A maker of handling equipment for assembly halls needs a low-profile, battery-driven transport vehicle. It drives under a loaded stand in any direction, turns on the spot, lifts the stand and carries it to the next station. The maker's customers move rail, satellite and aircraft assemblies through halls too crowded for a forklift to turn. They steer by radio handset, or let the vehicle follow magnetic tape on the floor. About 40 will be built a year.

The stands exist already. They leave 2,100 x 2,900 mm clear between their legs, and their undersides are 280 mm above the floor. Each rests on two flat lengthwise bearers, 150 mm wide and 1,170 mm apart between centres.

The halls are dry and heated. Slab joints differ in level by up to 3 mm and are crossed in any direction. Door sills 10 mm high are crossed squarely, driving forwards. People work beside the vehicle, so ISO 3691-4 applies and a stop must be in reach at every corner. Fitters step on its covers. The site chargers give 48 V.

| Target or limit | Value |
|---|---|
| Payload | 2,000 kg |
| Own mass | at most 1,100 kg |
| Deck height, lift down, unladen | 250 mm |
| Stand's feet off the floor, laden | at least 50 mm |
| Time for a full lift | at most 20 s |
| Speed, forwards / sideways | at least 2.5 / 1.5 km/h |
| Gradient, laden / empty | 1% / 3% |
| Run time at 3 kW of drive power | 2 h |
| Footstep on a cover | 1,000 N |
| Manufacturing cost | at most €40,000 |
| Tooling, in total | at most €10,000 |

## Design

**What the loads come to**

I plan for a vehicle of 1,000 kg. Laden, each of four wheels carries 3,000 x 9.81 / 4 = 7.36 kN. Four lifting points share the payload at 4.9 kN each. A stand that rocks rests on two opposite points, so each must take 9.8 kN; I rate them at 10 kN.

On the 1% slope the laden vehicle needs 294 N. With 5% rolling resistance assumed, it needs 1,766 N in all, or 46 N m at each wheel of 105 mm radius.

The sill is harder. Climbing 10 mm from rest takes 7,360 x 0.105 x 0.426 = 329 N m about the sill's edge for each front wheel. That sets the peak torque.

**Moving sideways under a 250 mm deck**

Swivelling drive wheels would do it, but they need four more servo axes. A 200 mm wheel with 9 mm of spring travel would also leave only 38 mm under the deck sheet for its slewing ring. Mecanum wheels need one motor each and no steering, so cost and height both choose them.

Each wheel has two rings of nine rollers on one hub. Half a turn is four and a half pitches, so turning one ring round staggers the two, and one ring is in mid-roller while the other hands over.

A roller is a hard polyurethane barrel, 42 mm across, moulded on an aluminium core. It runs on two needle bearings of 11.4 kN static rating, so one alone can hold a wheel's load. The outer lugs end at 99.5 mm radius, 5.5 mm above the floor, to pass a slab joint sideways before the tyre reaches it.

**Turning and holding the wheels**

A 750 W servo gives 2.4 N m. Through a 40:1 planetary reducer that is 96 N m, about 90 after losses, against the 46 needed. At 3,000 rpm the wheel turns at 75 rpm, or 2.97 km/h. The driver allows 200 N m at peak. On a sill each front wheel then lacks 129 N m, which is a push of 1.36 kN at its axle; the rear pair can give 3.8 kN for both.

The reducer must not carry the wheel. The hub runs on two taper roller bearings on a hollow 42CrMo4 spindle, and a shaft through the spindle brings the torque to the outer side plate. On a joint taken sideways the outer ring may carry everything. At the inner bearing's shoulder, 50 mm outside and 23 inside, that gives 7,360 x 275 / 11,700 = 173 MPa before the notch effect, so the root there has a ground radius of 1.5 mm.

**Keeping four wheels down without sinking**

A rigid frame on rigid axles would rock on any uneven slab. Each drive therefore slides on two profile rails under two coil springs. Their rate is 2 x 81,500 x 9⁴ / (8 x 36³ x 3) = 955 N/mm a wheel, so the payload sinks the body 5.1 mm and leaves 15 under the frame. Springs half as stiff would need 10.3 mm, more than the 9 mm of travel, so the laden vehicle would ride on its stops.

With one laden wheel on a 10 mm step, that wheel rises a further 2.5 mm, to 7.6. The polyurethane overload buffers touch at 8. With the full load on the outer ring, each carriage sees 7.36 x 345 / (2 x 85) = 14.9 kN, of 26.5 rated.

**Four posts instead of one scissor**

A scissor under the middle, with its arms at 10 degrees when down, needs 19.6 / tan 10° = 111 kN to start, and takes the battery's place. Four screw jacks fit beside the long beams, directly under the stand's bearers. Their 100 mm pads leave 25 mm of parking error each way on a 150 mm bearer.

Each jack has a Tr20 x 4 screw, a 30:1 worm drive and a 400 W servo. The screw needs 4,905 x 0.009 x 0.197 = 8.7 N m, about 0.5 N m at the motor, or 1.0 when a stand rocks, of 1.27. At 100 rpm the stroke of 90 mm takes 13.5 s. The thread's lead angle of 4 degrees is below its friction angle of about 7, so the load stays up without power.

Every millimetre of stroke comes off the post's guide. With a stroke of 100 mm, the lift nut and the stem's bush would guide the post over only 51 mm at full height. With 90 mm they guide it over 61, and the bush can be 25 mm long. Their middles are then 36.5 mm apart, so 10 kN on the pad's edge puts 10,000 x 50 / 36.5 = 13.7 kN on the bush. That is 18 MPa, of about 140 that such a bush bears.

**A frame that needs no large machine**

A machined frame would need a large mill. I use laser-cut plates, slotted into each other and welded. Two S355 beams 20 mm thick run lengthwise. At a slot 111 mm of height is left, and the payload stresses it to 4,905 x 240 / 41,070 = 29 MPa. Accuracy comes from four small milled bases that carry the rails and are aligned on the finished frame.

Skins, deck and hatches are 3 mm S235. At 6 mm, the deck and hatches alone would add about 100 kg and use up the mass margin.

**Forty vehicles, one mould**

Only the roller tyre, at 72 x 40 = 2,880 a year, earns a mould. Sheet parts are laser-cut and folded, which asks for plain bends and flat blanks. Hubs, spindles, columns and pads are turned. Jack housings are milled from block, since 160 a year would not repay a casting die. Motors, reducers, rails, bearings, battery, drivers, scanners and switchgear are bought.

**Power, stops and cables**

A 48 V, 220 Ah battery holds 10.6 kWh. Two hours at 3 kW take 6 kWh at the motors, about 8.6 with estimated losses and controls. Five stop buttons, two scanners at opposite corners and the radio's stop act on a safety relay. It drops two contactors in series and the brakes' supply, and the brakes close.

Cables pass through windows and grommets. Hangers hold the corner cables above the wheels, and the motor cables arch down with slack for the spring travel.

**Building and reaching it**

The frame is welded, tapped and painted. Rail bases, drive plates, springs, reducers and spindles follow, then the hubs through the wheel arches. Jacks are built on the bench and lowered in. Trays, electrics and battery come next, then the deck, the control panel and the hatches. In service, the outer roller ring comes off sideways, the hatches open the battery and electrics, and a jack lifts out once the deck and the jack's motor are off.

**Check against the brief**

- Payload: shown by the sums above for a load over the vehicle's middle, except the spindle's notch fatigue and the tyres' pressure and creep, still to be worked out; an off-centre load, and the frame under a rocking stand, are to be tested.
- Own mass: planned at 1,000 kg of 1,100, with bought parts estimated; to be weighed.
- Space between the legs: met, at 1,877 x 2,577 mm over the scanner hoods.
- Deck height: met, at 250 mm. The hatch pulls stand 1 mm above it, 29 below the stand.
- Lift: the pads reach 340 - 5.1 - 1.5 = 333 mm on squeezed springs and tyres, which puts the feet about 53 mm up, of 50 needed; the frame's sag is to be measured.
- Lift time: 13.5 s at full speed. The driver creeps over the last 3 mm onto the stop, so the limit is met if that adds less than 6.5 s; to be tested.
- Speed: met, at 2.97 km/h either way by gearing; sideways losses are to be tested.
- Steering: a radio receiver and two tape sensors are drawn; control by either is to be tested.
- Gradients: met, with 46 N m needed laden and 21 empty, of 90 rated.
- Slab joints: the outer lugs clear them, as they stand about 4 mm above the floor with the tyre squeezed; the sideways climb is to be tested.
- Sills: the frame clears them by about 3 mm at rest, with the tyres squeezed; the climb needs peak torque and, with the bounce after it, is to be tested.
- Run time: to be tested.
- Chargers: 48 V, like the battery; plug and charging voltage are to be asked of the buyer. Stops: one sits at each corner, 187 mm up; reach past a stand's legs is to be tried. ISO 3691-4: to be assessed; person detection needs performance level d, so scanners with that rating must replace those drawn.
- Footstep: to be tested. The hatches also lie on the long beams, and their ribs span the 848 mm between these. With 1,000 N on it, an angle of 25 x 25 x 4 mm would sag 5.8 mm without the sheet's help, and the ribs are only 10 mm above the battery. Even with 240 mm of sheet as its flange, it would reach 212,000 / 947 = 224 MPa, close to the 235 at which S235 yields. The ribs are therefore rectangular tubes, 50 x 25 x 3 mm and laid flat. Without the sheet's help, one sags 1,000 x 848³ / (48 x 210,000 x 36,700) = 1.6 mm and reaches 212,000 / 2,940 = 72 MPa.
- Cost and tooling: not costed; quotes must be obtained first. Mecanum wheels, the unmachined welded frame and the single mould serve them.

Stiff springs leave only 1.5 mm of droop, so the empty vehicle crosses a 10 mm step under one wheel on three wheels. On a 3 mm joint all four stay down. The springs would tire if worked often over their whole stroke, so their life must be calculated. The hidden middle plates of the wheels reach 101 mm radius, so a narrow ridge between the rings has less room than a plain step.

design.py (build123d, millimetres) builds the pieces and their assembly, and ends with product, the parts list, where each made piece names the folder of its shop programs. Its other words: bodies: what moves as one, the first standing still; joins: how the copies of a body hold; joints: a tree, each at 0 in the pose drawn; stops: copies that meet at the end of a range; couples: gears, screws, belts and cables; rolls: how it runs on the floor; springs: their two ends; cables: drawn only; order: each copy with the way it comes from, and how far; show: about six seconds of the product at work; along: threaded on before the wire is fixed; bends: pressed aside as the other moves; carries: the load of its use; yearly: how many are made in a year; spec: the ratings, loads, sizes and flows of such a product; drives: what moves each axis; tools: tool points with their payload. Part 1 of 4:

FILE: design.py
"""Omnidirectional low-profile lifting transporter, 2 t: four twin Mecanum wheels and four screw-jack posts."""
import functools
import math

from build123d import *


# ---- Body
WIDTH, LENGTH, DECK_TOP, CLEARANCE, SKIRT = 1800, 2500, 250, 20, 24
SHEET, SHEET_R = 3, 3  # skins, deck and hatches; inner bend radius
CORNER = 53  # cut off each corner, both ways
RECESS, RECESS_L = 65, 1000  # set-back of each flank, with ramps of 45 degrees
WHEELBASE, TRACK, WHEEL_R = 2090, 1460, 105
ARCH_R, ARCH_Z = 108, 108
POST_X, POST_Y, POST_HOLE, STROKE = 585, 805, 120, 90
OPENING_W, OPENING_L, SEAM = 1300, 1420, 2
PULL, PULL_Y = 50, 80
PULL_THREAD, PULL_HOLE = 40, 40.4  # M40 x 1.5
DECK_SCREW_X, DECK_SCREW_Y = 730, 1208
HATCH_RIB, HATCH_RIB_T, HATCH_RIB_L, HATCH_RIB_Y = (50, 25), 3, 840, (240, 480)  # they bear a person
FLANK, END, FRAME_TOP = WIDTH / 2, LENGTH / 2, DECK_TOP - SHEET
RECESS_X, AXLE_Y = FLANK - RECESS, WHEELBASE / 2
END_SCREWS = [(DECK_SCREW_X * k / 2, DECK_SCREW_Y) for k in range(-2, 3)]
RAIL_SCREWS = [(DECK_SCREW_X, DECK_SCREW_Y * k / 3) for k in range(-2, 3)]
DECK_SCREWS = [(s * x, s * y) for s in (1, -1) for x, y in END_SCREWS + RAIL_SCREWS]

# ---- Corner fittings
CORNER_PLATE_W, CORNER_SCREW_X, CORNER_SCREW_Z = 70, 29, (49, 222)
CORNER_WING, CORNER_WINDOW, POST_T = 28, 40, 4
STOP_Z, SOUNDER_Z, BUTTON_HOLE = 187, 106, 22.3  # IEC 60947-5-1 panel hole
DOME_D, DOME_H, SOUNDER_D, SOUNDER_H = 50, 21, 52, 31
NOTCH_W, NOTCH_TOP = 15, 52
SHELF_Z, HOOD_Z, SHELF_L, BRACKET_T = 59, 146, 63, 3
SCANNER_W, SCANNER_BASE, SCANNER_H = 60, 38, 85
SCANNER_SCREW_X, SCANNER_SCREW_Z, SCANNER_PLUG_Z, SCANNER_PLUG_HOLE, SCANNER_PLUG_L = 14, 88, 75, 14, 18

# ---- Control panel: places are (y, z)
PANEL_W, PANEL_CUT, PANEL_SCREW_Y, PANEL_SCREW_Z = 600, (544, 176), 287, (38, 237)
CHARGE_AT, CHARGE_FLANGE, CHARGE_PITCH, CHARGE_HOLE = (-203, 137), 100, 76, 62
CHARGE_POLES, CHARGE_LEAD_D = (30, 0), 11  # plus and minus lie side by side, each with a lead of 25 mm2
GUARD_T, GUARD_PITCH, GUARD_W, GUARD_DEPTH, GUARD_SPAN = 2, 142, 60, 70, 104  # cable guard behind the charging socket
DISPLAY_AT, DISPLAY_WINDOW, DISPLAY_PITCH = (-52, 177), (72, 26), (80, 52)
PENDANT_AT, PENDANT_HOLE = (-52, 101), 16.2
GREEN_AT, YELLOW_AT, STOP_AT, MODE_AT = (75, 177), (218, 177), (75, 101), (218, 101)
AERIAL_Y, AERIAL_Z, AERIAL_HOLE = 458, 231, 12.2
PANEL_STRIP_W = 16
PANEL_SCREWS = [(k * PANEL_SCREW_Y, z) for k in (-1, 0, 1) for z in PANEL_SCREW_Z]

# ---- Frame
BEAM_X, BEAM_T, PLATE_T, STRIP_T, SLOT_PLAY = 424, 20, 10, 6, 0.4  # BEAM_X: inner face of the long beams
WHEEL_PLATE_Y, HATCH_PLATE_Y, RIB_Y = 880, 710, 350
END_PLATE_W, HALVING_Z, WINDOW_R = 1600, 131, 15
TOP_RAIL_X, JACK_NOTCH = (636, 750), (700, 136)
END_LEDGE_Y, HATCH_LEDGE_Y, SEAM_LEDGE_W = 1198, (690, 735), 50
FLOOR_Z, FLOOR_T, JACK_SEAT_X, JACK_SEAT_HOLE = 26, 4, 715, 62
TRAY_Z, TRAY_T, TRAY_R, TRAY_L, TRAY_Y, TRAY_TOP, TRAY_SCREW_Y, TRAY_SCREW_Z = 28, 4, 5, 650, 357, 78, 205, 62
TRAY_WASHER = (8.4, 16, 1.6)  # one also lies behind each flange, and is left out or doubled to suit the welded frame
TRAY_X, WELD_NUT_HOLE = BEAM_X - TRAY_WASHER[2], 10.5  # DIN 929 M8
BEAM_OUT, INNER_FLANK, STRIP_Z = BEAM_X + BEAM_T, FLANK - SHEET, FRAME_TOP - STRIP_T
BEAM_END, FLOOR_TOP, TRAY_FLOOR = END - SHEET - PLATE_T, FLOOR_Z + FLOOR_T, TRAY_Z + TRAY_T
WHEEL_BAY = (WHEEL_PLATE_Y + PLATE_T / 2, BEAM_END)
# windows for motors and cables: (from, to, bottom, top), each with its mirror image
BEAM_WINDOWS = [(60, 300, 90, 208), (400, 640, 90, 208), (745, 850, 140, 222), (AXLE_Y - 65, AXLE_Y + 65, 37, 173)]
END_WINDOWS = [(30, 340, 70, 190), (560, 750, 70, 190)]
WHEEL_WINDOWS = [(20, 150, 70, 190)]
HATCH_WINDOWS = [(30, 390, 70, 190), (475, 695, 30, 128)]
GROMMETS = {6: (14, 16), 11: (19, 22)}  # for a cable of that diameter: hole, rim
CORNER_LANES, CORNER_LANE_Z, OVER_WHEEL_Z, MOTOR_LANE_Z = (734, 710), 183, 226, 205  # the cables to each corner clear the wheel, also as it is drawn off
HANGER_Y, HANGER_EDGE = 1130, 15
CENTRE_WINDOWS = [(-120, 120, 50, 190), (160, 390, 50, 190)]
RIB_WINDOW = (490, 800, 60, 218)

# ---- Suspension. In a drive's frame X is up, Z is outward, and the origin is the wheel's middle.
DROOP, RISE = 1.5, 9  # from where the empty vehicle stands; laden, it rides on the springs alone, near mid travel
RAIL_SEAT, RAIL_SEAT_W, RAIL_Y, RAIL_UP, RAIL_L, RAIL_PITCH = 1, 30, 86, 7, 180, 60
BASE_T, BASE_Y, BASE_WINDOW, BASE_SCREW_Y = 12, 138, (136, 126), 122
RAIL_W, RAIL_H, CARRIAGE_H, CARRIAGE_W, CARRIAGE_L, CARRIAGE_HOLES, CARRIAGE_PITCH, CARRIAGE_UP = 23, 22, 40, 48, 84, 35, 85, 3  # size 25 profile rail
DRIVE_PLATE_T, DRIVE_PLATE_X, DRIVE_PLATE_Y, EAR_X, EAR_Y, CARRIAGE_SINK = 24, (-68, 74), 111, 15.5, 154, 11.5
SPRING_Y, SPRING_D, SPRING_WIRE, SPRING_COILS, SPRING_L, SPRING_FREE = 135, 45, 9, 3, 80, 82
SPRING_SEAT_D, SPRING_SEAT_T, SPRING_SLEEVE_D, SPRING_SLEEVE_L, SPRING_SLEEVE_BORE = 44, 6.5, 26, 60, 20.5
ROD_D, ROD_L, BRIDGE_T, BRIDGE_X = 20, 100, 12, 535
BUFFER_D, BUFFER_H, BUFFER_Y = 25, 20, 35  # overload stops: they stand clear of the bridge under the rated load
BASE_Z = BEAM_OUT - TRACK / 2
RAIL_Z = BASE_Z + BASE_T - RAIL_SEAT
DRIVE_PLATE_Z = RAIL_Z + CARRIAGE_H
SPINDLE_Z, SPRING_Z = DRIVE_PLATE_Z + DRIVE_PLATE_T, DRIVE_PLATE_Z + DRIVE_PLATE_T / 2
BRIDGE_Z = WHEEL_R + EAR_X + SPRING_SEAT_T + SPRING_L
CARRIAGES = [(CARRIAGE_UP + a * CARRIAGE_PITCH / 2, s * RAIL_Y) for s in (1, -1) for a in (1, -1)]
CARRIAGE_SCREWS = [(x + a * CARRIAGE_HOLES / 2, y + b * CARRIAGE_HOLES / 2) for x, y in CARRIAGES for a in (1, -1) for b in (1, -1)]
BASE_SCREWS = [(RAIL_UP + k * (RAIL_L / 2 - 18), s * BASE_SCREW_Y) for s in (1, -1) for k in (-1, 0, 1)]
RAIL_HOLES = [(RAIL_UP + k * RAIL_PITCH, s * RAIL_Y) for s in (1, -1) for k in (-1, 0, 1)]

# ---- Wheel drive
WHEEL_RATIO, REDUCER_D, REDUCER_L, ADAPTER, ADAPTER_L = 40, 115, 105, 90, 42
PILOT_D, REDUCER_PCD, REDUCER_SINK, OUTPUT_D, OUTPUT_L = 80, 100, 11, 25, 55
WHEEL_MOTOR = dict(flange=80, length=175, spigot=70, circle=90, shaft=19, reach=35, screw=6, rotor=40, key=(6, 6, 25, 3.5), key_z=20)  # 80 servo flange
FLANGE_D, FLANGE_T, SPINDLE_PCD, SPINDLE_BORE, SPINDLE_END = 128, 21, 108, 23, 146
SEAL = (60, 80, 8)
INNER_BEARING, INNER_BEARING_Z = (50, 90, 21.75, 20, 17, 1.5), -153  # 30210: bore, outside, width, cone, cup, corner; the cone's back
OUTER_BEARING, OUTER_BEARING_Z = (30, 55, 17, 17, 13, 1), 135  # 32006
INNER_RACEWAY, OUTER_RACEWAY, CUP_ANGLE, CUP_PLAY = 73.4, 44, 16, 0.02  # each cup's raceway at its small end
COUPLING_D, COUPLING_Z, COUPLING_STEP, SET_SCREW_Z = 40, (-228, -159), -178, -196
COUPLING_NOSE_D, COUPLING_NOSE_L = 30, 14  # the taper leaves the spindle a thick wall under the inner bearing's shoulder
SHAFT_D, HEX, HEX_PILOT, HEX_CORNER_R = 21, 19, 18.5, 2
HEX_PLAY, HEX_BOND = 0.03, 0.04  # the ground hexagon slides in the coupling and is bonded in the outer plate; with the reducer's, the play is 0.5 each way at the rim
OUTPUT_KEY, OUTPUT_KEY_Z = (8, 7, 40, 4), -204  # DIN 6885: width, height, length, depth in the shaft
MOTOR_Z = DRIVE_PLATE_Z - REDUCER_L - ADAPTER_L

# ---- Mecanum wheel. A ring's origin is its middle; a side plate lies on its +Z side.
ROLLERS, ROLLER_AXIS, ROLLER_L, RING_Z = 9, 84, 90, 122  # twin rings give the track; laden, the inner one carries four fifths
TYRE_END_R = 15.65  # the barrel's arc rolls on the wheel's circle within 0.02; the tyre is hard polyurethane, 60 Shore D
CORE_R, CORE_END_R, CORE_BAND = 15, 11, 24  # a straight band for the jaws between two tapers, which keep the tyre 5 to 6 thick
NEEDLE, NEEDLE_SUNK, CORE_BORE, THRUST_WASHER = (12, 16, 10), 0.5, 14, (12.2, 22, 1.5)  # HN1210, C0 11.4 kN: one bearing can carry a whole wheel's load
PLATE_D, PLATE_IN, PLATE_OUT, DISH_D, DISH_Z, BOSS_D, BOSS_Z = 187, 45, 53, 124, 48, 132, 36
LUG_R, LUG_X, LUG_Y, LUG_TIP, LUG_FACE, LUG_SEAT = 99.5, 73, (24, 47), 25, 46.7, 53.7  # FACE and SEAT: along the pin; lugs and pin heads pass over a step taken sideways
MID_LUG_R, MID_LUG_Y, MID_COLLAR_Z, PIN_SHOULDER, PIN_TIP, PIN_TAP, PIN_DRILL = 101, (24, 50), 61, 49.7, 60, 62, 64.2
PIN_D, PIN_PLAY, PIN_THREAD, PIN_HEAD, PIN_HEAD_H, PIN_HEAD_EDGE, PIN_SINK, PIN_SOCKET = 12, 0.01, 8, 14, 5, 2.5, 16, 6
WHEEL_SCREW_PCD, WHEEL_SINK = 72, 6.5
CAP_D, CAP_SCREW, CAP_SINK = 46, 7, 6.8
HUB_SEAT, HUB_END_D, HUB_COLLAR, HUB_WAIST, HUB_ROOM, HUB_BORE, HUB_ROOM_END = 114, 113, 122, 98, 78, 48, 22
INNER_SCREW_PCD, OUTER_SPIGOT, INNER_SPIGOT, HUB_KEY = 102, 8, 3, (6, 6, 20, 3.5)
FIT, SLIDE_FIT, CONE_PLAY = 0.04, 0.1, 0.02  # play of a spigot, of a keyed ring and of a bearing's cone
PRESS, CUP_PRESS, PIN_PRESS = 0.012, 0.035, 0.02  # interference of a k5 shaft, of a P7 or R6 bore and of a dowel
BUSH_OVER, SEAL_OVER = 0.06, 0.2  # wrapped bushes and seals are sold so much over their bore
SEAT_SLOPE = math.tan(math.radians(31))  # the pin centres itself in a drilled cone of 118 degrees
PITCH_ANGLE, HUB_END, HUB_SHOULDER = 360 / ROLLERS, RING_Z + BOSS_Z, RING_Z - MID_COLLAR_Z
HUB_KEY_Z, PIN_UP = RING_Z - (MID_COLLAR_Z + BOSS_Z) / 2 + 0.5, 27  # PIN_UP: from a roller's middle to its pin's head, degrees
SHAFT_Z = (COUPLING_STEP + 1, RING_Z + DISH_Z - 1)
SHAFT_BODY_Z = (COUPLING_Z[1] + 1, HUB_END - OUTER_SPIGOT)  # round between its hexagons

PAD_D, PAD_H, STEM_D = 100, 27, 30
JACK_Z, JACK_TOP, JACK_X, JACK_Y, FOOT_X, FOOT_T, FOOT_BOLT = CLEARANCE + PLATE_T, 94, (-56, 82), 60, 108, 15, (95, 40)
JACK_BOSS, JACK_BOSS_Z, WHEEL_ROOM, WHEEL_ROOM_Z = 58, 23, 84, 52
SCREW_BEARING, SCREW_BEARING_Z, BORE_CLIP = (20, 47, 20.6), 27, (49.5, 1.75)  # 3204; DIN 472 47: groove, thickness
SCREW_NUT, SCREW_NUT_ROOM = (20, 32, 6), 40  # KM4, and room for its socket
WORM_BEARING, WORM_SHIM, WORM_Z, SPIGOT_ROOM = (25, 47, 12), (40, 49.9, 1), 61, 4.1  # 6005-2RS, whose seals close the worm's bore; the shim sets the end play and bears on the outer ring alone
MODULE, TEETH, WORM_PITCH_D, WORM_L, GEAR_Z, BACKLASH = 2.5, 30, 25, 36, (54, 68), 0.15
LIFT_MOTOR = dict(flange=60, length=150, spigot=50, circle=70, shaft=14, reach=30, screw=5, rotor=30, key=(5, 5, 16, 3), key_z=16)  # 60 servo flange
GEAR_KEY, GEAR_KEY_Z = (6, 6, 14, 3.5), 57
LEAD, SCREW_D, SCREW_ROOT, NUT_BORE, NUT_ROOT, THREAD_PLAY = 4, 20, 15.5, 16, 20.5, 0.1  # ISO 2904 Tr20 x 4
COLLAR_D, COLLAR_Z, THREAD_Z = 28, (66, 69), (75, 199)
GUIDE_BORE, GUIDE_PLAY, NUT_Z, NUT_PCD, STEM_FLANGE, STEM_BORE, STEM_DEEP = 52, 0.1, (71, 95), 40, 12, 21.5, 203
COLUMN_D, COLUMN_FLANGE, COLUMN_FLANGE_T, COLUMN_PCD, COLUMN_SPIGOT = 64, 110, 8, 97, 3
BUSH, WIPER, PAD_THREAD, PAD_THREAD_L, PAD_ROOM = (30, 34, 25), (30, 38, 4), 14, 17, 72
GUIDE_PIN, GUIDE_PIN_IN, GUIDE_SLOT, SWITCH_NOTCH = (6, 20), 16, 6.3, 14
SWITCH_FACE, SWITCH_L, SWITCH_BRACKET_W, SWITCH_SCREW_Y, SWITCH_SCREW_Z = 37, 40, 24, 26, 72  # each switch is screwed in to 1 from the guide pin, and locked
WORM_X, WORM_LEAD = (MODULE * TEETH + WORM_PITCH_D) / 2, math.pi * MODULE
HELIX = math.degrees(math.atan(MODULE / WORM_PITCH_D))
GEAR_LEAD = TEETH * WORM_LEAD * WORM_PITCH_D / MODULE
WORM_SEAT = JACK_Y - 3 - WORM_SHIM[2] - WORM_BEARING[2]  # each bearing's inner face; the motor's spigot is 3 long
STEM_FLANGE_TOP = NUT_Z[1] + STEM_FLANGE
GUIDE_TOP, GUIDE_PIN_Z = STEM_FLANGE_TOP + STROKE, NUT_Z[1] + STEM_FLANGE / 2
COLUMN_TOP = GUIDE_TOP + BUSH[2] + WIPER[2]
FOOT_BOLTS = [(a * FOOT_BOLT[0], b * FOOT_BOLT[1]) for a in (1, -1) for b in (1, -1)]

# ---- Electrics. A unit: (x, y) of its middle, body (across, along, high), pitch of its screws.
BATTERY = dict(at=(0, -390), body=(760, 500, 180), screws=(784, 280))
WHEEL_DRIVER = dict(at=(560, 190), body=(100, 150, 48), screws=(76, 164))
LIFT_DRIVER = dict(at=(560, 460), body=(80, 120, 36), screws=(56, 134))
DISTRIBUTOR = dict(at=(0, 157), body=(130, 150, 60), screws=(146, 110))
FUSE = dict(at=(-255, 300), body=(90, 40, 55), screws=(0, 56))
CONTACTOR = dict(at=(-140, 300), body=(54, 54, 70), screws=(0, 70))
CONTACTOR_PITCH = 95
CONVERTER = dict(at=(250, 300), body=(160, 96, 40), screws=(176, 70))
RECEIVER = dict(at=(250, 590), body=(110, 80, 36), screws=(126, 56))
JUNCTION = dict(at=(700, 95), body=(60, 340, 34), screws=(144, 0))
TAPE_SENSOR = dict(at=(0, -1175), body=(170, 36, 22), screws=(190, 0))
DIN_RAIL_Y, DIN_RAIL_L, DIN_SCREW_PITCH, RELAY_Y, STRIP_Y, STRIP_L = 515, 310, 286, 405, 535, 200
BOARD_AT, BOARD, BOARD_SCREWS, STANDOFF = (-250, 540), (130, 90, 1.6), (120, 80), 10
BOARD_PLUGS = dict(supply=(-45, 36), inputs=(-40, -36), bus=(44, 36), outputs=(43, -36))
UNIT_FOOT, SOCKET_H = 3, 10

UP, DOWN = (Align.CENTER, Align.CENTER, Align.MIN), (Align.CENTER, Align.CENTER, Align.MAX)
FLIP = Rot(180, 0, 0)


# ==== Sketch and feature helpers
def polar(d, count, start=0):
    return [(d / 2 * math.cos(math.radians(start + 360 * k / count)), d / 2 * math.sin(math.radians(start + 360 * k / count))) for k in range(count)]


def pattern(pitch, at=(0, 0)):
    """The corners of a rectangle of screws; a pitch of 0 leaves a pair."""
    return sorted({(at[0] + a * pitch[0] / 2, at[1] + b * pitch[1] / 2) for a in (1, -1) for b in (1, -1)})


def broken(points):
    """A closed outline in which a point with a third value is chamfered by that much."""
    out = []
    for k, point in enumerate(points):
        if len(point) == 2:
            out.append(point)
            continue
        for other in (points[k - 1], points[(k + 1) % len(points)]):
            share = point[2] / math.dist(point[:2], other[:2])
            out.append((point[0] + (other[0] - point[0]) * share, point[1] + (other[1] - point[1]) * share))
    return out


def half_section(points):
    """What is revolved about Z: points are (radius, z)."""
    with BuildSketch(Plane.XZ) as section:
        Polygon(*broken(points), align=None)
    return section.sketch


def ring_section(bore, outside, width, edge=0.3):
    return half_section([(bore / 2, 0, edge), (outside / 2, 0, edge), (outside / 2, width, edge), (bore / 2, width, edge)])


def folded(path, thickness, radius):
    """The section of a sheet that is bent along a path through the middle of its thickness."""
    points = [Vector(*p) for p in path]
    ways = [(b - a).normalized() for a, b in zip(points, points[1:])]
    normals = [Vector(-w.Y, w.X) for w in ways]
    mitres = [normals[0], *((a + b) / (1 + a.dot(b)) for a, b in zip(normals, normals[1:])), normals[-1]]
    with BuildSketch() as section:
        sides = [[p + m * (s * thickness / 2) for p, m in zip(points, mitres)] for s in (-1, 1)]
        Polygon(*sides[0], *sides[1][::-1], align=None)
        for k in range(1, len(points) - 1):
            left = ways[k - 1].cross(ways[k]).Z > 0
            for side, inner in ((0, not left), (1, left)):
                fillet(section.vertices().sort_by_distance(sides[side][k])[0], radius if inner else radius + thickness)
    return section.sketch


def area(x0, x1, y0, y1, radius=0, mode=Mode.ADD):
    with Locations(((x0 + x1) / 2, (y0 + y1) / 2)):
        if radius:
            RectangleRounded(abs(x1 - x0), y1 - y0, radius, mode=mode)
        else:
            Rectangle(abs(x1 - x0), y1 - y0, mode=mode)


def cut_pair(x0, x1, y0, y1, radius=0):
    for side in (1, -1):
        area(side * x0, side * x1, y0, y1, radius, Mode.SUBTRACT)


def round_holes(places, d):
    with Locations(*places):
        Circle(d / 2, mode=Mode.SUBTRACT)


def tap_depths(d, screw_in):
    """Depths of thread and of drilling for a screw that goes in so far."""
    return screw_in + 1.5 * COARSE[d], screw_in + 3 * COARSE[d] + 0.2


def tapped(d, screw_in, depths=None, pitch=None):
    """A blind tapped hole down from the current places, with its core drill's point."""
    thread, drilled = depths or tap_depths(d, screw_in)
    core = d - pitch if pitch else CORE[d]
    with BuildPart(mode=Mode.PRIVATE) as hole:
        revolve(half_section([(0, 0), (d / 2, 0), (d / 2, -thread), (core / 2, -thread), (core / 2, -drilled), (0, -drilled - core / 2 * math.tan(math.radians(20)))]), Axis.Z)
    return hole.part


def slot_cutter(key):
    """A DIN 6885 seat down from a shaft's skin, along X."""
    with BuildPart(mode=Mode.PRIVATE) as seat:
        with BuildSketch(Plane.XY.offset(-key[3])):
            SlotOverall(key[2], key[0])
        extrude(amount=key[1])
    return seat.part


def on_shaft(radius, z):
    """The place on a shaft's +X side, with X along the shaft and Z outward."""
    return Location(Plane((radius, 0, z), x_dir=(0, 0, 1), z_dir=(1, 0, 0)))


def keyway_top(d, key):
    return d / 2 - key[3] + key[1] + 0.3


def helical_groove(inner, outer, pitch_r, width, flank, lead):
    """One right-hand turn of a thread's groove, which lies on +X at z = 0 and is so wide at the pitch radius."""
    half = lambda r: width / 2 + (r - pitch_r) * math.tan(math.radians(flank))
    with BuildPart(mode=Mode.PRIVATE) as groove:
        sweep(half_section([(inner, -half(inner)), (outer, -half(outer)), (outer, half(outer)), (inner, half(inner))]), Edge.make_helix(lead, lead, pitch_r), is_frenet=True)
    return groove.part


COARSE = {3: 0.5, 4: 0.7, 5: 0.8, 6: 1, 8: 1.25, 10: 1.5, 16: 2}
CORE = {3: 2.5, 4: 3.3, 5: 4.2, 6: 5, 8: 6.8, 10: 8.5, 16: 14}
CLEAR = {3: 3.4, 4: 4.5, 5: 5.5, 6: 6.6, 8: 9, 10: 11}
SINK = {5: 10, 6: 11, 10: 17.5}


# ==== Skin
FLANK_LINE = [(FLANK, CORNER - END), (FLANK, -RECESS_L / 2 - RECESS), (RECESS_X, -RECESS_L / 2), (RECESS_X, RECESS_L / 2), (FLANK, RECESS_L / 2 + RECESS), (FLANK, END - CORNER)]


def inside_flank(by):
    """The flank's line, set in by so much."""
    return [(x - by, y if k in (0, 5) else y + math.copysign(by * math.tan(math.pi / 8), y)) for k, (x, y) in enumerate(FLANK_LINE)]


SKIN_PATH = inside_flank(SHEET / 2)
POST_DEPTH = SHEET + POST_T / 2
POST_HALF = CORNER / math.sqrt(2) + POST_DEPTH * (1 - math.sqrt(2))
WING = CORNER_WING / math.sqrt(2)
POST_PATH = [(-POST_DEPTH - WING, -POST_HALF - WING), (-POST_DEPTH, -POST_HALF), (-POST_DEPTH, POST_HALF), (-POST_DEPTH - WING, POST_HALF + WING)]
BRACKET_PATH = [(SHELF_L, SHELF_Z - BRACKET_T / 2), (BRACKET_T / 2, SHELF_Z - BRACKET_T / 2), (BRACKET_T / 2, HOOD_Z + BRACKET_T / 2), (SHELF_L, HOOD_Z + BRACKET_T / 2)]
GUARD_FOOT = GUARD_PITCH / 2 + 9
GUARD_PATH = [(-GUARD_T / 2, -GUARD_FOOT), (-GUARD_T / 2, -GUARD_SPAN / 2), (-GUARD_DEPTH, -GUARD_SPAN / 2), (-GUARD_DEPTH, GUARD_SPAN / 2), (-GUARD_T / 2, GUARD_SPAN / 2), (-GUARD_T / 2, GUARD_FOOT)]
TRAY_PATH = [(TRAY_T / 2 - TRAY_X, TRAY_TOP), (TRAY_T / 2 - TRAY_X, TRAY_Z + TRAY_T / 2), (TRAY_X - TRAY_T / 2, TRAY_Z + TRAY_T / 2), (TRAY_X - TRAY_T / 2, TRAY_TOP)]
CORNER_SCREWS = [(s * CORNER_SCREW_X, z) for s in (1, -1) for z in CORNER_SCREW_Z]
SCANNER_SCREWS = [(s * SCANNER_SCREW_X, SCANNER_SCREW_Z) for s in (1, -1)]
GUARD_SCREWS, CHARGE_SCREWS = pattern((0, GUARD_PITCH), CHARGE_AT), pattern((CHARGE_PITCH, CHARGE_PITCH), CHARGE_AT)
CHARGE_LEADS = pattern(CHARGE_POLES, CHARGE_AT)
DECK_HOLE, DECK_SINK = 5, 9


def make_deck():
    side = [(FLANK - CORNER, -END), *FLANK_LINE, (FLANK - CORNER, END)]
    with BuildPart() as deck:
        with BuildSketch():
            Polygon(*side, *[(-x, -y) for x, y in side], align=None)
            RectangleRounded(OPENING_W, OPENING_L, SHEET, mode=Mode.SUBTRACT)
            round_holes(pattern((2 * POST_X, 2 * POST_Y)), POST_HOLE)
        extrude(amount=SHEET)
        with Locations(*[(x, y, SHEET) for x, y in DECK_SCREWS]):
            CounterSinkHole(DECK_HOLE / 2, DECK_SINK / 2, counter_sink_angle=90)
    return deck.part


def make_hatch():
    with BuildPart() as hatch:
        with BuildSketch():
            area(SEAM - OPENING_W / 2, OPENING_W / 2 - SEAM, SEAM / 2, OPENING_L / 2 - SEAM, SHEET)
            round_holes([(0, PULL_Y)], PULL_HOLE)
        extrude(amount=SHEET)
    return hatch.part


def make_hatch_rib():  # rectangular tube, laid flat
    half, high = HATCH_RIB[0] / 2, HATCH_RIB[1]
    with BuildPart() as rib:
        with BuildSketch(Plane.YZ):
            area(-half, half, 0, high, 2 * HATCH_RIB_T)
            area(HATCH_RIB_T - half, half - HATCH_RIB_T, HATCH_RIB_T, high - HATCH_RIB_T, HATCH_RIB_T, Mode.SUBTRACT)
        extrude(amount=HATCH_RIB_L / 2, both=True)
    return rib.part


def make_side_skin(panel=False):
    with BuildPart() as skin:
        extrude(folded(SKIN_PATH, SHEET, SHEET_R).moved(Pos(0, 0, SKIRT)), FRAME_TOP - SKIRT, dir=(0, 0, 1))
        with BuildSketch(Plane.YZ):
            with Locations((-AXLE_Y, ARCH_Z), (AXLE_Y, ARCH_Z)):
                Circle(ARCH_R)
                Rectangle(2 * ARCH_R, ARCH_Z, align=(Align.CENTER, Align.MAX))
            if panel:
                with Locations((0, CHARGE_AT[1])):
                    RectangleRounded(*PANEL_CUT, 5)
                with Locations(*PANEL_SCREWS):
                    Circle(CLEAR[4] / 2)
                with Locations((-AERIAL_Y, AERIAL_Z), (AERIAL_Y, AERIAL_Z)):
                    Circle(AERIAL_HOLE / 2)
        extrude(amount=FLANK, mode=Mode.SUBTRACT)
    return skin.part


def make_panel_skin():
    return make_side_skin(panel=True)


def make_end_skin():
    with BuildPart() as skin:
        with BuildSketch():
            area(CORNER - FLANK, FLANK - CORNER, SKIRT, FRAME_TOP)
        extrude(amount=SHEET)
    return skin.part


def make_corner_post():  # laps inside both skins and carries the corner plate
    with BuildPart() as post:
        extrude(folded(POST_PATH, POST_T, POST_T).moved(Pos(0, 0, SKIRT)), FRAME_TOP - SKIRT, dir=(0, 0, 1))
        with BuildSketch(Plane.YZ):
            area(-CORNER_WINDOW / 2, CORNER_WINDOW / 2, 0, STOP_Z + 24, 5)
            with Locations(*CORNER_SCREWS):
                Circle(4 / 2)
        extrude(amount=-3 * SHEET, mode=Mode.SUBTRACT)
    return post.part


def make_corner_plate(scanner):
    with BuildPart() as plate:
        with BuildSketch():
            area(-CORNER_PLATE_W / 2, CORNER_PLATE_W / 2, SKIRT, FRAME_TOP, 1)
            round_holes(CORNER_SCREWS, CLEAR[4])
            round_holes([(0, STOP_Z)], BUTTON_HOLE)
            if scanner:
                area(-NOTCH_W / 2, NOTCH_W / 2, 0, NOTCH_TOP, 2, Mode.SUBTRACT)
                round_holes(SCANNER_SCREWS, CLEAR[3])
                round_holes([(0, SCANNER_PLUG_Z)], SCANNER_PLUG_HOLE)
            else:
                round_holes([(0, SOUNDER_Z)], BUTTON_HOLE)
        extrude(amount=SHEET)
    return plate.part


def make_scanner_plate():
    return make_corner_plate(scanner=True)


def make_sounder_plate():
    return make_corner_plate(scanner=False)


def make_scanner_bracket():  # shelf and hood; X is outward, Y is up
    with BuildPart() as bracket:
        extrude(folded(BRACKET_PATH, BRACKET_T, BRACKET_T), CORNER_PLATE_W / 2, both=True)
        fillet(bracket.edges().filter_by(Axis.Y).group_by(Axis.X)[-1], 10)
        with BuildSketch(Plane.ZY):
            with Locations(*SCANNER_SCREWS):
                Circle(CLEAR[3] / 2)
            with Locations((0, SCANNER_PLUG_Z)):
                Circle(SCANNER_PLUG_HOLE / 2)
        extrude(amount=BRACKET_T, both=True, mode=Mode.SUBTRACT)
    return bracket.part


def make_panel():
    with BuildPart() as panel:
        with BuildSketch():
            area(-PANEL_W / 2, PANEL_W / 2, SKIRT, DECK_TOP, 2)
            round_holes(PANEL_SCREWS + GUARD_SCREWS, CLEAR[4])
            round_holes([GREEN_AT, YELLOW_AT, STOP_AT, MODE_AT], BUTTON_HOLE)
            round_holes([PENDANT_AT], PENDANT_HOLE)
            round_holes([CHARGE_AT], CHARGE_HOLE)
            round_holes(CHARGE_SCREWS, CLEAR[5])
            round_holes(pattern(DISPLAY_PITCH, DISPLAY_AT), CLEAR[3])
            with Locations(DISPLAY_AT):
                RectangleRounded(*DISPLAY_WINDOW, 1, mode=Mode.SUBTRACT)
        extrude(amount=SHEET)
    return panel.part


PANEL_STRIP_TAPS = [(k * PANEL_SCREW_Y, 0) for k in (-1, 0, 1)]


def make_panel_strip():  # behind the skin, it carries the panel's threads
    with BuildPart() as strip:
        Box(PANEL_W, PANEL_STRIP_W, STRIP_T, align=UP)
        with Locations(*PANEL_STRIP_TAPS):
            Hole(4 / 2)
    return strip.part


def make_socket_guard():  # shields the charging socket's back and holds its leads in grommets; X is outward, Y is up
    with BuildPart() as guard:
        extrude(folded(GUARD_PATH, GUARD_T, GUARD_T), GUARD_W / 2, both=True)
        with BuildSketch(Plane.ZY):
            with Locations(*pattern(CHARGE_POLES)):
                Circle(GROMMETS[CHARGE_LEAD_D][0] / 2)
            with Locations(*pattern((0, GUARD_PITCH))):
                Circle(CLEAR[4] / 2)
        extrude(amount=GUARD_DEPTH + GUARD_T, both=True, mode=Mode.SUBTRACT)
    return guard.part


# ==== Frame: laser-cut plates, halved into each other and welded
BASE_TAPS = [(s * AXLE_Y + y, WHEEL_R + x) for s in (1, -1) for x, y in BASE_SCREWS]
TRAY_TAPS = [(s * TRAY_Y + k * TRAY_SCREW_Y, TRAY_SCREW_Z) for s in (1, -1) for k in (1, -1)]


def beam_outline():
    with BuildSketch() as outline:
        area(-BEAM_END, BEAM_END, CLEARANCE, FRAME_TOP)
        for y0, y1 in ((END_LEDGE_Y - SLOT_PLAY, BEAM_END), (HATCH_LEDGE_Y[0] - SLOT_PLAY, HATCH_LEDGE_Y[1] + SLOT_PLAY), (0, SEAM_LEDGE_W / 2 + SLOT_PLAY)):
            cut_pair(y0, y1, STRIP_Z, FRAME_TOP)
        for y in (WHEEL_PLATE_Y, HATCH_PLATE_Y):
            cut_pair(y - (PLATE_T + SLOT_PLAY) / 2, y + (PLATE_T + SLOT_PLAY) / 2, HALVING_Z, FRAME_TOP)
        for window in BEAM_WINDOWS:
            cut_pair(*window, WINDOW_R)
    return outline.sketch


def make_long_beam():
    with BuildPart() as beam:
        extrude(beam_outline(), BEAM_T)
        with Locations(*BASE_TAPS):
            Hole(10 / 2)
        with Locations(*TRAY_TAPS):
            Hole(8 / 2)
    return beam.part


def make_cross_plate(half, top, windows, halved=False, bushings=None):
    with BuildPart() as plate:
        with BuildSketch():
            area(-half, half, CLEARANCE, top)
            if top > STRIP_Z:
                cut_pair(TOP_RAIL_X[0] - SLOT_PLAY, TOP_RAIL_X[1] + SLOT_PLAY, STRIP_Z, top)
            if halved:
                cut_pair(BEAM_X - SLOT_PLAY / 2, BEAM_OUT + SLOT_PLAY / 2, CLEARANCE, HALVING_Z)
            for window in windows:
                cut_pair(*window, WINDOW_R if window[2] > JACK_Z else 5)
            for d, places in (bushings or {}).items():
                round_holes(places, GROMMETS[d][0])
        extrude(amount=PLATE_T)
    return plate.part


def make_end_plate():
    return make_cross_plate(END_PLATE_W / 2, STRIP_Z, END_WINDOWS)


def make_wheel_cross_plate():
    return make_cross_plate(INNER_FLANK, FRAME_TOP, WHEEL_WINDOWS, halved=True, bushings=WHEEL_BUSHINGS)


def make_hatch_cross_plate():
    return make_cross_plate(INNER_FLANK, STRIP_Z, HATCH_WINDOWS, halved=True, bushings=HATCH_BUSHINGS)


def make_centre_plate():
    return make_cross_plate(BEAM_X, STRIP_Z, CENTRE_WINDOWS)


def make_side_rib():
    with BuildPart() as rib:
        with BuildSketch():
            area(BEAM_OUT, RECESS_X - SHEET, FLOOR_TOP, STRIP_Z)
            area(*RIB_WINDOW, WINDOW_R, Mode.SUBTRACT)
        extrude(amount=STRIP_T)
    return rib.part


def make_jack_seat():
    half = (WHEEL_PLATE_Y - HATCH_PLATE_Y - PLATE_T) / 2
    middle = POST_Y - (WHEEL_PLATE_Y + HATCH_PLATE_Y) / 2
    with BuildPart() as seat:
        with BuildSketch():
            area(BEAM_OUT - POST_X, JACK_SEAT_X - POST_X, middle - half, middle + half)
            round_holes([(0, 0)], JACK_SEAT_HOLE)
            round_holes(FOOT_BOLTS, 10)
        extrude(amount=PLATE_T)
    return seat.part


def make_spring_bridge():  # welded from above, so that no bead lies beside the springs and rails
    with BuildPart() as bridge:
        with BuildSketch():
            area(BEAM_OUT, BRIDGE_X, *WHEEL_BAY)
            round_holes(pattern((0, 2 * SPRING_Y), (TRACK / 2 + SPRING_Z, AXLE_Y)), ROD_D + 2)
        extrude(amount=BRIDGE_T)
    return bridge.part


def make_top_rail():
    with BuildPart() as rail:
        with BuildSketch():
            area(*TOP_RAIL_X, -END_LEDGE_Y, END_LEDGE_Y)
            for y in (-POST_Y, POST_Y):
                area(POST_X, JACK_NOTCH[0], y - JACK_NOTCH[1] / 2, y + JACK_NOTCH[1] / 2, 5, Mode.SUBTRACT)
            round_holes(RAIL_SCREWS, 4)
        extrude(amount=STRIP_T)
    return rail.part


HANGER_BUSHINGS = [(x - sum(CORNER_LANES) / 2, OVER_WHEEL_Z) for x in CORNER_LANES]


def make_cable_hanger():
    half = HANGER_BUSHINGS[0][0] + HANGER_EDGE
    with BuildPart() as hanger:
        with BuildSketch() as outline:
            area(-half, half, OVER_WHEEL_Z - HANGER_EDGE, STRIP_Z)
            fillet(outline.vertices().group_by(Axis.Y)[0], 8)
            round_holes(HANGER_BUSHINGS, GROMMETS[6][0])
        extrude(amount=PLATE_T)
    return hanger.part


def make_end_ledge():
    with BuildPart() as ledge:
        with BuildSketch():
            area(-END_PLATE_W / 2, END_PLATE_W / 2, END_LEDGE_Y, END - SHEET)
            round_holes(END_SCREWS, 4)
        extrude(amount=STRIP_T)
    return ledge.part


def make_ledge(width):
    with BuildPart() as ledge:
        Box(2 * TOP_RAIL_X[0], width, STRIP_T, align=UP)
    return ledge.part


def make_hatch_ledge():
    return make_ledge(HATCH_LEDGE_Y[1] - HATCH_LEDGE_Y[0])


def make_seam_ledge():
    return make_ledge(SEAM_LEDGE_W)


def unit_screws(unit, ends=(1,), shift=0):
    return [p for end in ends for p in pattern(unit["screws"], (unit["at"][0] + shift, end * unit["at"][1]))]


DRIVER_SCREWS = unit_screws(WHEEL_DRIVER, (1, -1)) + unit_screws(LIFT_DRIVER, (1, -1))
SIDE_FLOOR_TAPS = DRIVER_SCREWS + unit_screws(JUNCTION)
SWITCHGEAR_SCREWS = [p for unit in (DISTRIBUTOR, FUSE, CONTACTOR, CONVERTER, RECEIVER) for p in unit_screws(unit)] + unit_screws(CONTACTOR, shift=CONTACTOR_PITCH)
DIN_SCREWS = pattern((0, DIN_SCREW_PITCH), (0, DIN_RAIL_Y))


def make_side_floor():
    reach = HATCH_PLATE_Y - PLATE_T / 2
    with BuildPart() as floor:
        with BuildSketch() as outline:
            Polygon((BEAM_OUT, reach), (BEAM_OUT, -reach), (INNER_FLANK, -reach), *inside_flank(SHEET)[1:5], (INNER_FLANK, reach), align=None)
            fillet([v for v in outline.vertices() if v.X > INNER_FLANK - 1 and abs(v.Y) < reach - 1], SHEET_R + 1)
            round_holes(SIDE_FLOOR_TAPS, 4)
        extrude(amount=FLOOR_T)
    return floor.part


def make_end_floor():
    with BuildPart() as floor:
        with BuildSketch():
            area(-BEAM_X, BEAM_X, -WHEEL_BAY[1], -WHEEL_BAY[0])
            with Locations(TAPE_SENSOR["at"]):
                RectangleRounded(TAPE_SENSOR["body"][0] + 2, TAPE_SENSOR["body"][1] + 2, 2, mode=Mode.SUBTRACT)
            round_holes(unit_screws(TAPE_SENSOR), 4)
        extrude(amount=FLOOR_T)
    return floor.part


def make_tray(holes, middle):
    """A channel between the long beams; Y is up, and Z runs toward the front from its middle. holes: {diameter: places on the vehicle}."""
    with BuildPart() as tray:
        extrude(folded(TRAY_PATH, TRAY_T, TRAY_R), TRAY_L / 2, both=True)
        with BuildSketch(Plane.ZY):
            with Locations((-TRAY_SCREW_Y, TRAY_SCREW_Z), (TRAY_SCREW_Y, TRAY_SCREW_Z)):
                Circle(10 / 2)
        extrude(amount=BEAM_X, both=True, mode=Mode.SUBTRACT)
        with BuildSketch(Plane.XZ):
            for d, places in holes.items():
                with Locations(*[(x, middle - y) for x, y in places]):
                    Circle(d / 2)
        extrude(amount=-TRAY_FLOOR, mode=Mode.SUBTRACT)
    return tray.part


ELECTRICS_TAPS = {4: SWITCHGEAR_SCREWS + DIN_SCREWS, 3: pattern(BOARD_SCREWS, BOARD_AT)}


def make_battery_tray():
    return make_tray({WELD_NUT_HOLE: unit_screws(BATTERY)}, -TRAY_Y)


def make_electrics_tray():
    return make_tray(ELECTRICS_TAPS, TRAY_Y)


# ==== Wheel drive: sprung plate, hollow spindle and floating shaft
ROD_IN, BUFFER_IN = 22, 12


def rail_base_outline():
    with BuildSketch() as outline:
        area(RAIL_UP - RAIL_L / 2, RAIL_UP + RAIL_L / 2, -BASE_Y, BASE_Y, 8)
        RectangleRounded(*BASE_WINDOW, 2 * WINDOW_R, mode=Mode.SUBTRACT)
        round_holes(BASE_SCREWS, CLEAR[10])
    return outline.sketch


def make_rail_base():  # gives both rails one machined face, and is set on the beam to align the axle
    with BuildPart() as base:
        extrude(rail_base_outline(), BASE_T)
        with Locations((RAIL_UP, RAIL_Y, BASE_T), (RAIL_UP, -RAIL_Y, BASE_T)):
            Box(RAIL_L, RAIL_SEAT_W, RAIL_SEAT, align=DOWN, mode=Mode.SUBTRACT)
        with Locations(*RAIL_HOLES):
            Hole(6 / 2)
    return base.part


def drive_plate_outline():
    half = [(DRIVE_PLATE_X[0], -EAR_Y), (EAR_X, -EAR_Y), (EAR_X, -DRIVE_PLATE_Y), (DRIVE_PLATE_X[1], -DRIVE_PLATE_Y)]
    with BuildSketch() as outline:
        Polygon(*half, *[(x, -y) for x, y in half[::-1]], align=None)
        fillet(outline.vertices(), 5)
    return outline.sketch


def make_drive_plate():
    with BuildPart() as plate:
        extrude(drive_plate_outline(), DRIVE_PLATE_T)
        Hole(PILOT_D / 2)
        chamfer(plate.edges().filter_by(GeomType.CIRCLE).filter_by(lambda e: abs(e.radius - PILOT_D / 2) < 0.01), 0.5)
        with Locations(*[(x, y, DRIVE_PLATE_T) for x, y in CARRIAGE_SCREWS]):
            CounterBoreHole(CLEAR[6] / 2, SINK[6] / 2, CARRIAGE_SINK)
        with Locations(*[(x, y, DRIVE_PLATE_T) for x, y in polar(REDUCER_PCD, 4, 45)]):
            CounterBoreHole(CLEAR[10] / 2, SINK[10] / 2, REDUCER_SINK)
        with Locations(*polar(SPINDLE_PCD, 8, 22.5)):
            Hole(10 / 2)
        for x, y, d, screw_in in ((EAR_X, SPRING_Y, 16, ROD_IN), (DRIVE_PLATE_X[1], BUFFER_Y, 8, BUFFER_IN)):
            hole = tapped(d, screw_in)
            with Locations(*[Pos(x, s * y, DRIVE_PLATE_T / 2) * Rot(0, 90, 0) for s in (1, -1)]):
                add(hole, mode=Mode.SUBTRACT)
    return plate.part


def make_spring():
    with BuildPart() as spring:
        Cylinder(SPRING_D / 2, SPRING_L, align=UP)
        Hole(SPRING_D / 2 - SPRING_WIRE)
    return spring.part


SPRING_GUIDE_L = SPRING_SEAT_T + SPRING_SLEEVE_L
SPRING_GUIDE = [  # the seat's large chamfer clears the root of the drive plate's ear
    (SPRING_SLEEVE_BORE / 2, 0, 0.5), (SPRING_SEAT_D / 2, 0, 3), (SPRING_SEAT_D / 2, SPRING_SEAT_T, 0.3), (SPRING_SLEEVE_D / 2, SPRING_SEAT_T),
    (SPRING_SLEEVE_D / 2, SPRING_GUIDE_L, 1), (SPRING_SLEEVE_BORE / 2, SPRING_GUIDE_L, 0.5)]


def make_spring_guide():  # seats the spring and centres it on its rod; greased
    with BuildPart() as guide:
        revolve(half_section(SPRING_GUIDE), Axis.Z)
    return guide.part


SPINDLE_PILOT, SPINDLE_ROOM, ROOT_R = 6, COUPLING_D + 2, 4
SPINDLE_SEAT_END, SPINDLE_NECK = INNER_BEARING_Z + 23, OUTER_BEARING_Z - OUTER_BEARING[2] - 4
INNER_SEAT, OUTER_SEAT = INNER_BEARING[0] - CONE_PLAY, OUTER_BEARING[0] - CONE_PLAY  # the cones stand still, and slide so that the nut can set them
SPINDLE = [  # from the pilot over the flange, seal land and both bearing seats to the M30 x 1.5 thread, and back through the bore
    ((PILOT_D - FIT) / 2, SPINDLE_Z - SPINDLE_PILOT, 0.5), ((PILOT_D - FIT) / 2, SPINDLE_Z), (FLANGE_D / 2, SPINDLE_Z, 0.5), (FLANGE_D / 2, SPINDLE_Z + FLANGE_T, 0.5),
    (SEAL[0] / 2, SPINDLE_Z + FLANGE_T), (SEAL[0] / 2, INNER_BEARING_Z - 4), (SEAL[0] / 2 - 1.5, INNER_BEARING_Z), (INNER_SEAT / 2, INNER_BEARING_Z),
    (INNER_SEAT / 2, SPINDLE_SEAT_END), (24, SPINDLE_SEAT_END + 4), (24, -20), (18, SPINDLE_NECK - 10), (OUTER_SEAT / 2, SPINDLE_NECK), (OUTER_SEAT / 2, SPINDLE_END, 1),
    (SPINDLE_BORE / 2, SPINDLE_END), (SPINDLE_BORE / 2, COUPLING_Z[1] + 1), (COUPLING_NOSE_D / 2 + 1, COUPLING_Z[1] + 1), (SPINDLE_ROOM / 2, COUPLING_Z[1] + 1 - COUPLING_NOSE_L),
    (SPINDLE_ROOM / 2, SPINDLE_Z - SPINDLE_PILOT, 0.5)]
SPINDLE_ROOTS = {(SEAL[0] / 2, SPINDLE_Z + FLANGE_T): ROOT_R, (INNER_SEAT / 2, INNER_BEARING_Z): INNER_BEARING[5]}  # ground radii; the second is the largest that a 30210 clears


def make_spindle():
    with BuildPart() as spindle:
        with BuildSketch(Plane.XZ) as section:
            Polygon(*broken(SPINDLE), align=None)
            for root, radius in SPINDLE_ROOTS.items():
                fillet(section.vertices().sort_by_distance(root)[0], radius)
        revolve(axis=Axis.Z)
        with Locations(*polar(SPINDLE_PCD, 8, 22.5)):
            Hole(CLEAR[10] / 2)
    return spindle.part


COUPLING_RELIEF = 4  # run-out for the keyway
COUPLING = [(COUPLING_D / 2, COUPLING_Z[0], 0.5), (COUPLING_D / 2, COUPLING_Z[1] - COUPLING_NOSE_L), (COUPLING_NOSE_D / 2, COUPLING_Z[1], 0.5), (HEX_PILOT / 2, COUPLING_Z[1], 1), (HEX_PILOT / 2, COUPLING_STEP),
            (16.2, COUPLING_STEP), (16.2, COUPLING_STEP - COUPLING_RELIEF), (OUTPUT_D / 2, COUPLING_STEP - COUPLING_RELIEF), (OUTPUT_D / 2, COUPLING_Z[0], 0.5)]


def make_coupling():
    with BuildPart() as coupling:
        revolve(half_section(COUPLING), Axis.Z)
        with BuildSketch(Plane.XY.offset(COUPLING_Z[0])):
            area(0, keyway_top(OUTPUT_D, OUTPUT_KEY), -OUTPUT_KEY[0] / 2, OUTPUT_KEY[0] / 2)
        extrude(amount=COUPLING_STEP - COUPLING_RELIEF - COUPLING_Z[0], mode=Mode.SUBTRACT)
        with BuildSketch(Plane.XY.offset(COUPLING_STEP)):
            RegularPolygon(HEX / 2, 6, major_radius=False)
        extrude(amount=COUPLING_Z[1] - COUPLING_STEP, mode=Mode.SUBTRACT)
        with Locations(Pos(0, 0, SET_SCREW_Z) * Rot(-90, 0, 0)):
            Cylinder(6 / 2, COUPLING_D, align=UP, mode=Mode.SUBTRACT)
    return coupling.part


CAP_SCREW_IN = 6
SHAFT = [(0, SHAFT_Z[0]), (SHAFT_D / 2, SHAFT_Z[0], 1.2), (SHAFT_D / 2, SHAFT_Z[1], 1.2), (0, SHAFT_Z[1])]


def make_drive_shaft():
    with BuildPart() as shaft:
        revolve(half_section(SHAFT), Axis.Z)
        for end, shoulder in zip(SHAFT_Z, SHAFT_BODY_Z):
            with BuildSketch(Plane.XY.offset(end)):
                Circle(SHAFT_D)
                RegularPolygon((HEX - HEX_PLAY) / 2, 6, major_radius=False, mode=Mode.SUBTRACT)
            extrude(amount=shoulder - end, mode=Mode.SUBTRACT)
        hole = tapped(3, CAP_SCREW_IN)
        with Locations((CAP_SCREW, 0, SHAFT_Z[1]), (-CAP_SCREW, 0, SHAFT_Z[1])):
            add(hole, mode=Mode.SUBTRACT)
    return shaft.part


# ==== Mecanum wheel
WHEEL_SCREW_IN = 16 - (DISH_Z - BOSS_Z - WHEEL_SINK)

INNER_CUP_Z, OUTER_CUP_Z = INNER_BEARING_Z + INNER_BEARING[2], OUTER_BEARING_Z - OUTER_BEARING[2]
INNER_CUP_D, OUTER_CUP_D = INNER_BEARING[1] - CUP_PRESS, OUTER_BEARING[1] - CUP_PRESS
HUB_SIDE = [(HUB_WAIST / 2, HUB_SHOULDER - 34), (HUB_COLLAR / 2, HUB_SHOULDER - 8), (HUB_COLLAR / 2, HUB_SHOULDER, 0.5), ((HUB_SEAT - SLIDE_FIT) / 2, HUB_SHOULDER),
            ((HUB_SEAT - SLIDE_FIT) / 2, RING_Z - BOSS_Z + 2), (HUB_END_D / 2, RING_Z - BOSS_Z + 4), (HUB_END_D / 2, HUB_END, 0.5)]
HUB = [*[(p[0], -p[1], *p[2:]) for p in HUB_SIDE[::-1]], *HUB_SIDE, (OUTER_CUP_D / 2, HUB_END, 0.5), (OUTER_CUP_D / 2, OUTER_CUP_Z), (HUB_BORE / 2, OUTER_CUP_Z),
       (HUB_BORE / 2, HUB_ROOM_END), (HUB_ROOM / 2, HUB_ROOM_END), (HUB_ROOM / 2, INNER_CUP_Z), (INNER_CUP_D / 2, INNER_CUP_Z), (INNER_CUP_D / 2, -HUB_END, 0.5)]
RINGS = [Pos(0, 0, RING_Z), Rot(0, 0, 180) * Pos(0, 0, -RING_Z) * FLIP]  # half a turn is four and a half pitches, which staggers the rings


def make_hub():
    with BuildPart() as hub:
        revolve(half_section(HUB), Axis.Z)
        hole, seat = tapped(6, WHEEL_SCREW_IN), slot_cutter(HUB_KEY)
        for ring, pcd in zip(RINGS, (WHEEL_SCREW_PCD, INNER_SCREW_PCD)):
            with Locations(*[ring * Pos(x, y, BOSS_Z) for x, y in polar(pcd, ROLLERS)]):
                add(hole, mode=Mode.SUBTRACT)
            with Locations(ring * on_shaft(HUB_SEAT / 2, HUB_KEY_Z - RING_Z)):
                add(seat, mode=Mode.SUBTRACT)
    return hub.part


def roller_places(hand):
    """Each roller's middle in its ring, with Z along its pin. hand: 1 right, -1 left."""
    return [Rot(0, 0, k * PITCH_ANGLE) * Pos(ROLLER_AXIS, 0, 0) * Rot(-45 * hand, 0, 0) for k in range(ROLLERS)]


DISH_DRAFT = (PLATE_OUT - DISH_Z) / 2 * math.tan(math.radians(30))
PLATE_RIM = [(LUG_R, LUG_TIP), (LUG_R, PLATE_IN), (PLATE_D / 2, PLATE_IN), (PLATE_D / 2, PLATE_OUT, 1), (DISH_D / 2 + DISH_DRAFT, PLATE_OUT), (DISH_D / 2 - DISH_DRAFT, DISH_Z)]
OUTER_BLANK = [*PLATE_RIM, (HEX / 2 - 0.5, DISH_Z), (HEX / 2 - 0.5, LUG_TIP)]
INNER_BLANK = [*PLATE_RIM, (SEAL[1] / 2, DISH_Z, 0.5), (SEAL[1] / 2, LUG_TIP)]
MIDDLE_BLANK = [(MID_LUG_R, LUG_TIP), (MID_LUG_R, PLATE_OUT, 1), (BOSS_D / 2, PLATE_OUT), (BOSS_D / 2, MID_COLLAR_Z, 0.5), (HUB_SEAT / 2, MID_COLLAR_Z, 0.8), (HUB_SEAT / 2, LUG_TIP)]
OUTER_SPIGOT_D, INNER_SPIGOT_D = OUTER_CUP_D - FIT, INNER_CUP_D - FIT


def lugs(hand, span, rim):
    """The nine lugs in plan."""
    with BuildSketch() as plan:
        with PolarLocations(0, ROLLERS):
            with Locations(((LUG_X + rim) / 2, hand * sum(span) / 2)):
                Rectangle(rim - LUG_X, span[1] - span[0])
    return plan.sketch


def make_side_plate(hand, blank, span, spigot=None):
    """A turned disc, milled away on its inner side but for the boss, its spigot (diameter, length) and the lugs, which are faced at 45 degrees."""
    with BuildPart() as plate:
        revolve(half_section(blank), Axis.Z)
        rim = blank[0][0]
        islands = lugs(hand, span, rim)
        for core, floor in ((BOSS_D, PLATE_IN), (spigot[0] if spigot else 0, BOSS_Z), *([(0, BOSS_Z - spigot[1])] if spigot else [])):
            with BuildSketch():
                Circle(rim + 5 if floor == PLATE_IN else BOSS_D / 2)
                if core:
                    Circle(core / 2, mode=Mode.SUBTRACT)
                add(islands, mode=Mode.SUBTRACT)
            extrude(amount=floor, mode=Mode.SUBTRACT)
        face = LUG_FACE * math.sqrt(2)
        with BuildPart(mode=Mode.PRIVATE) as wedge:
            with BuildSketch(Plane.YZ.offset(LUG_X - 1)):
                Polygon(*[(hand * y, z) for y, z in ((span[0] - 1, LUG_TIP - 1), (face - LUG_TIP + 1, LUG_TIP - 1), (span[0] - 1, face - span[0] + 1))], align=None)
            extrude(amount=rim - LUG_X + 2, dir=(1, 0, 0))
        with PolarLocations(0, ROLLERS):
            add(wedge.part, mode=Mode.SUBTRACT)
    return plate.part


def make_head_plate(hand, blank, spigot, pcd):
    with BuildPart() as plate:
        add(make_side_plate(hand, blank, LUG_Y, spigot))
        with Locations(*[place * Pos(0, 0, LUG_SEAT) for place in roller_places(hand)]):
            Cylinder(PIN_SINK / 2, 30, align=UP, mode=Mode.SUBTRACT)
            Cylinder(PIN_D / 2, LUG_SEAT - LUG_FACE + 1, align=DOWN, mode=Mode.SUBTRACT)
        with Locations(*[(x, y, DISH_Z) for x, y in polar(pcd, ROLLERS)]):
            CounterBoreHole(CLEAR[6] / 2, SINK[6] / 2, WHEEL_SINK)
    return plate.part


def make_outer_plate(hand):
    with BuildPart() as plate:
        add(make_head_plate(hand, OUTER_BLANK, (OUTER_SPIGOT_D, OUTER_SPIGOT), WHEEL_SCREW_PCD))
        with BuildSketch() as socket:
            RegularPolygon((HEX + HEX_BOND) / 2, 6, major_radius=False)
            fillet(socket.vertices(), HEX_CORNER_R)
        extrude(amount=PLATE_OUT, mode=Mode.SUBTRACT)
    return plate.part


def make_inner_plate(hand):
    return make_head_plate(hand, INNER_BLANK, (INNER_SPIGOT_D, INNER_SPIGOT), INNER_SCREW_PCD)


def make_middle_plate(hand):
    with BuildPart() as plate:
        add(make_side_plate(hand, MIDDLE_BLANK, MID_LUG_Y))
        hole = tapped(PIN_THREAD, 0, (PIN_TAP - LUG_FACE, PIN_DRILL - LUG_FACE))
        deep = LUG_FACE - PIN_SHOULDER
        seat = make_turned([(0, 1), (PIN_D / 2, 1), (PIN_D / 2, deep), (0, deep - PIN_D / 2 * SEAT_SLOPE)])
        with Locations(*[place * Pos(0, 0, LUG_FACE) * FLIP for place in roller_places(hand)]):
            add(hole, mode=Mode.SUBTRACT)
            add(seat, mode=Mode.SUBTRACT)
        with BuildSketch():
            area(0, keyway_top(HUB_SEAT, HUB_KEY), -HUB_KEY[0] / 2, HUB_KEY[0] / 2)
        extrude(amount=MID_COLLAR_Z, mode=Mode.SUBTRACT)
    return plate.part


def make_hub_cap():
    with BuildPart() as cap:
        Cylinder(CAP_D / 2, SHEET, align=UP)
        with Locations((CAP_SCREW, 0, SHEET), (-CAP_SCREW, 0, SHEET)):
            CounterSinkHole(CLEAR[3] / 2, CAP_SINK / 2, counter_sink_angle=90)
    return cap.part


def barrel(middle, end):
    with BuildSketch(Plane.XZ) as section:
        with BuildLine():
            ThreePointArc((end, -ROLLER_L / 2), (middle, 0), (end, ROLLER_L / 2))
            Polyline((end, ROLLER_L / 2), (0, ROLLER_L / 2), (0, -ROLLER_L / 2), (end, -ROLLER_L / 2))
        make_face()
    return section.sketch


NEEDLE_SEAT_D, NEEDLE_SEAT_Z = NEEDLE[1] - CUP_PRESS, ROLLER_L / 2 - NEEDLE_SUNK - NEEDLE[2]
CORE_END = [(CORE_BORE / 2, NEEDLE_SEAT_Z), (NEEDLE_SEAT_D / 2, NEEDLE_SEAT_Z), (NEEDLE_SEAT_D / 2, ROLLER_L / 2, 0.3), (CORE_END_R, ROLLER_L / 2), (CORE_R, CORE_BAND / 2)]
CORE_SLEEVE = [*[(p[0], -p[1], *p[2:]) for p in CORE_END[::-1]], *CORE_END]
TYRE_SEAT = [(0, -ROLLER_L / 2), (CORE_END_R, -ROLLER_L / 2), (CORE_R, -CORE_BAND / 2), (CORE_R, CORE_BAND / 2), (CORE_END_R, ROLLER_L / 2), (0, ROLLER_L / 2)]


def make_roller_core():
    with BuildPart() as core:
        revolve(half_section(CORE_SLEEVE), Axis.Z)
    return core.part


def make_roller_tyre():
    with BuildPart() as tyre:
        revolve(barrel(WHEEL_R - ROLLER_AXIS, TYRE_END_R), Axis.Z)
        revolve(half_section(TYRE_SEAT), Axis.Z, mode=Mode.SUBTRACT)
    return tyre.part


PIN_TOP, PIN_NECK, PIN_SOCKET_DEEP = LUG_SEAT + PIN_HEAD_H, 2.8, 3.5
PIN_R, PIN_CONE_END = (PIN_D - PIN_PLAY) / 2, PIN_SHOULDER + (PIN_D - PIN_THREAD) / 2 * SEAT_SLOPE
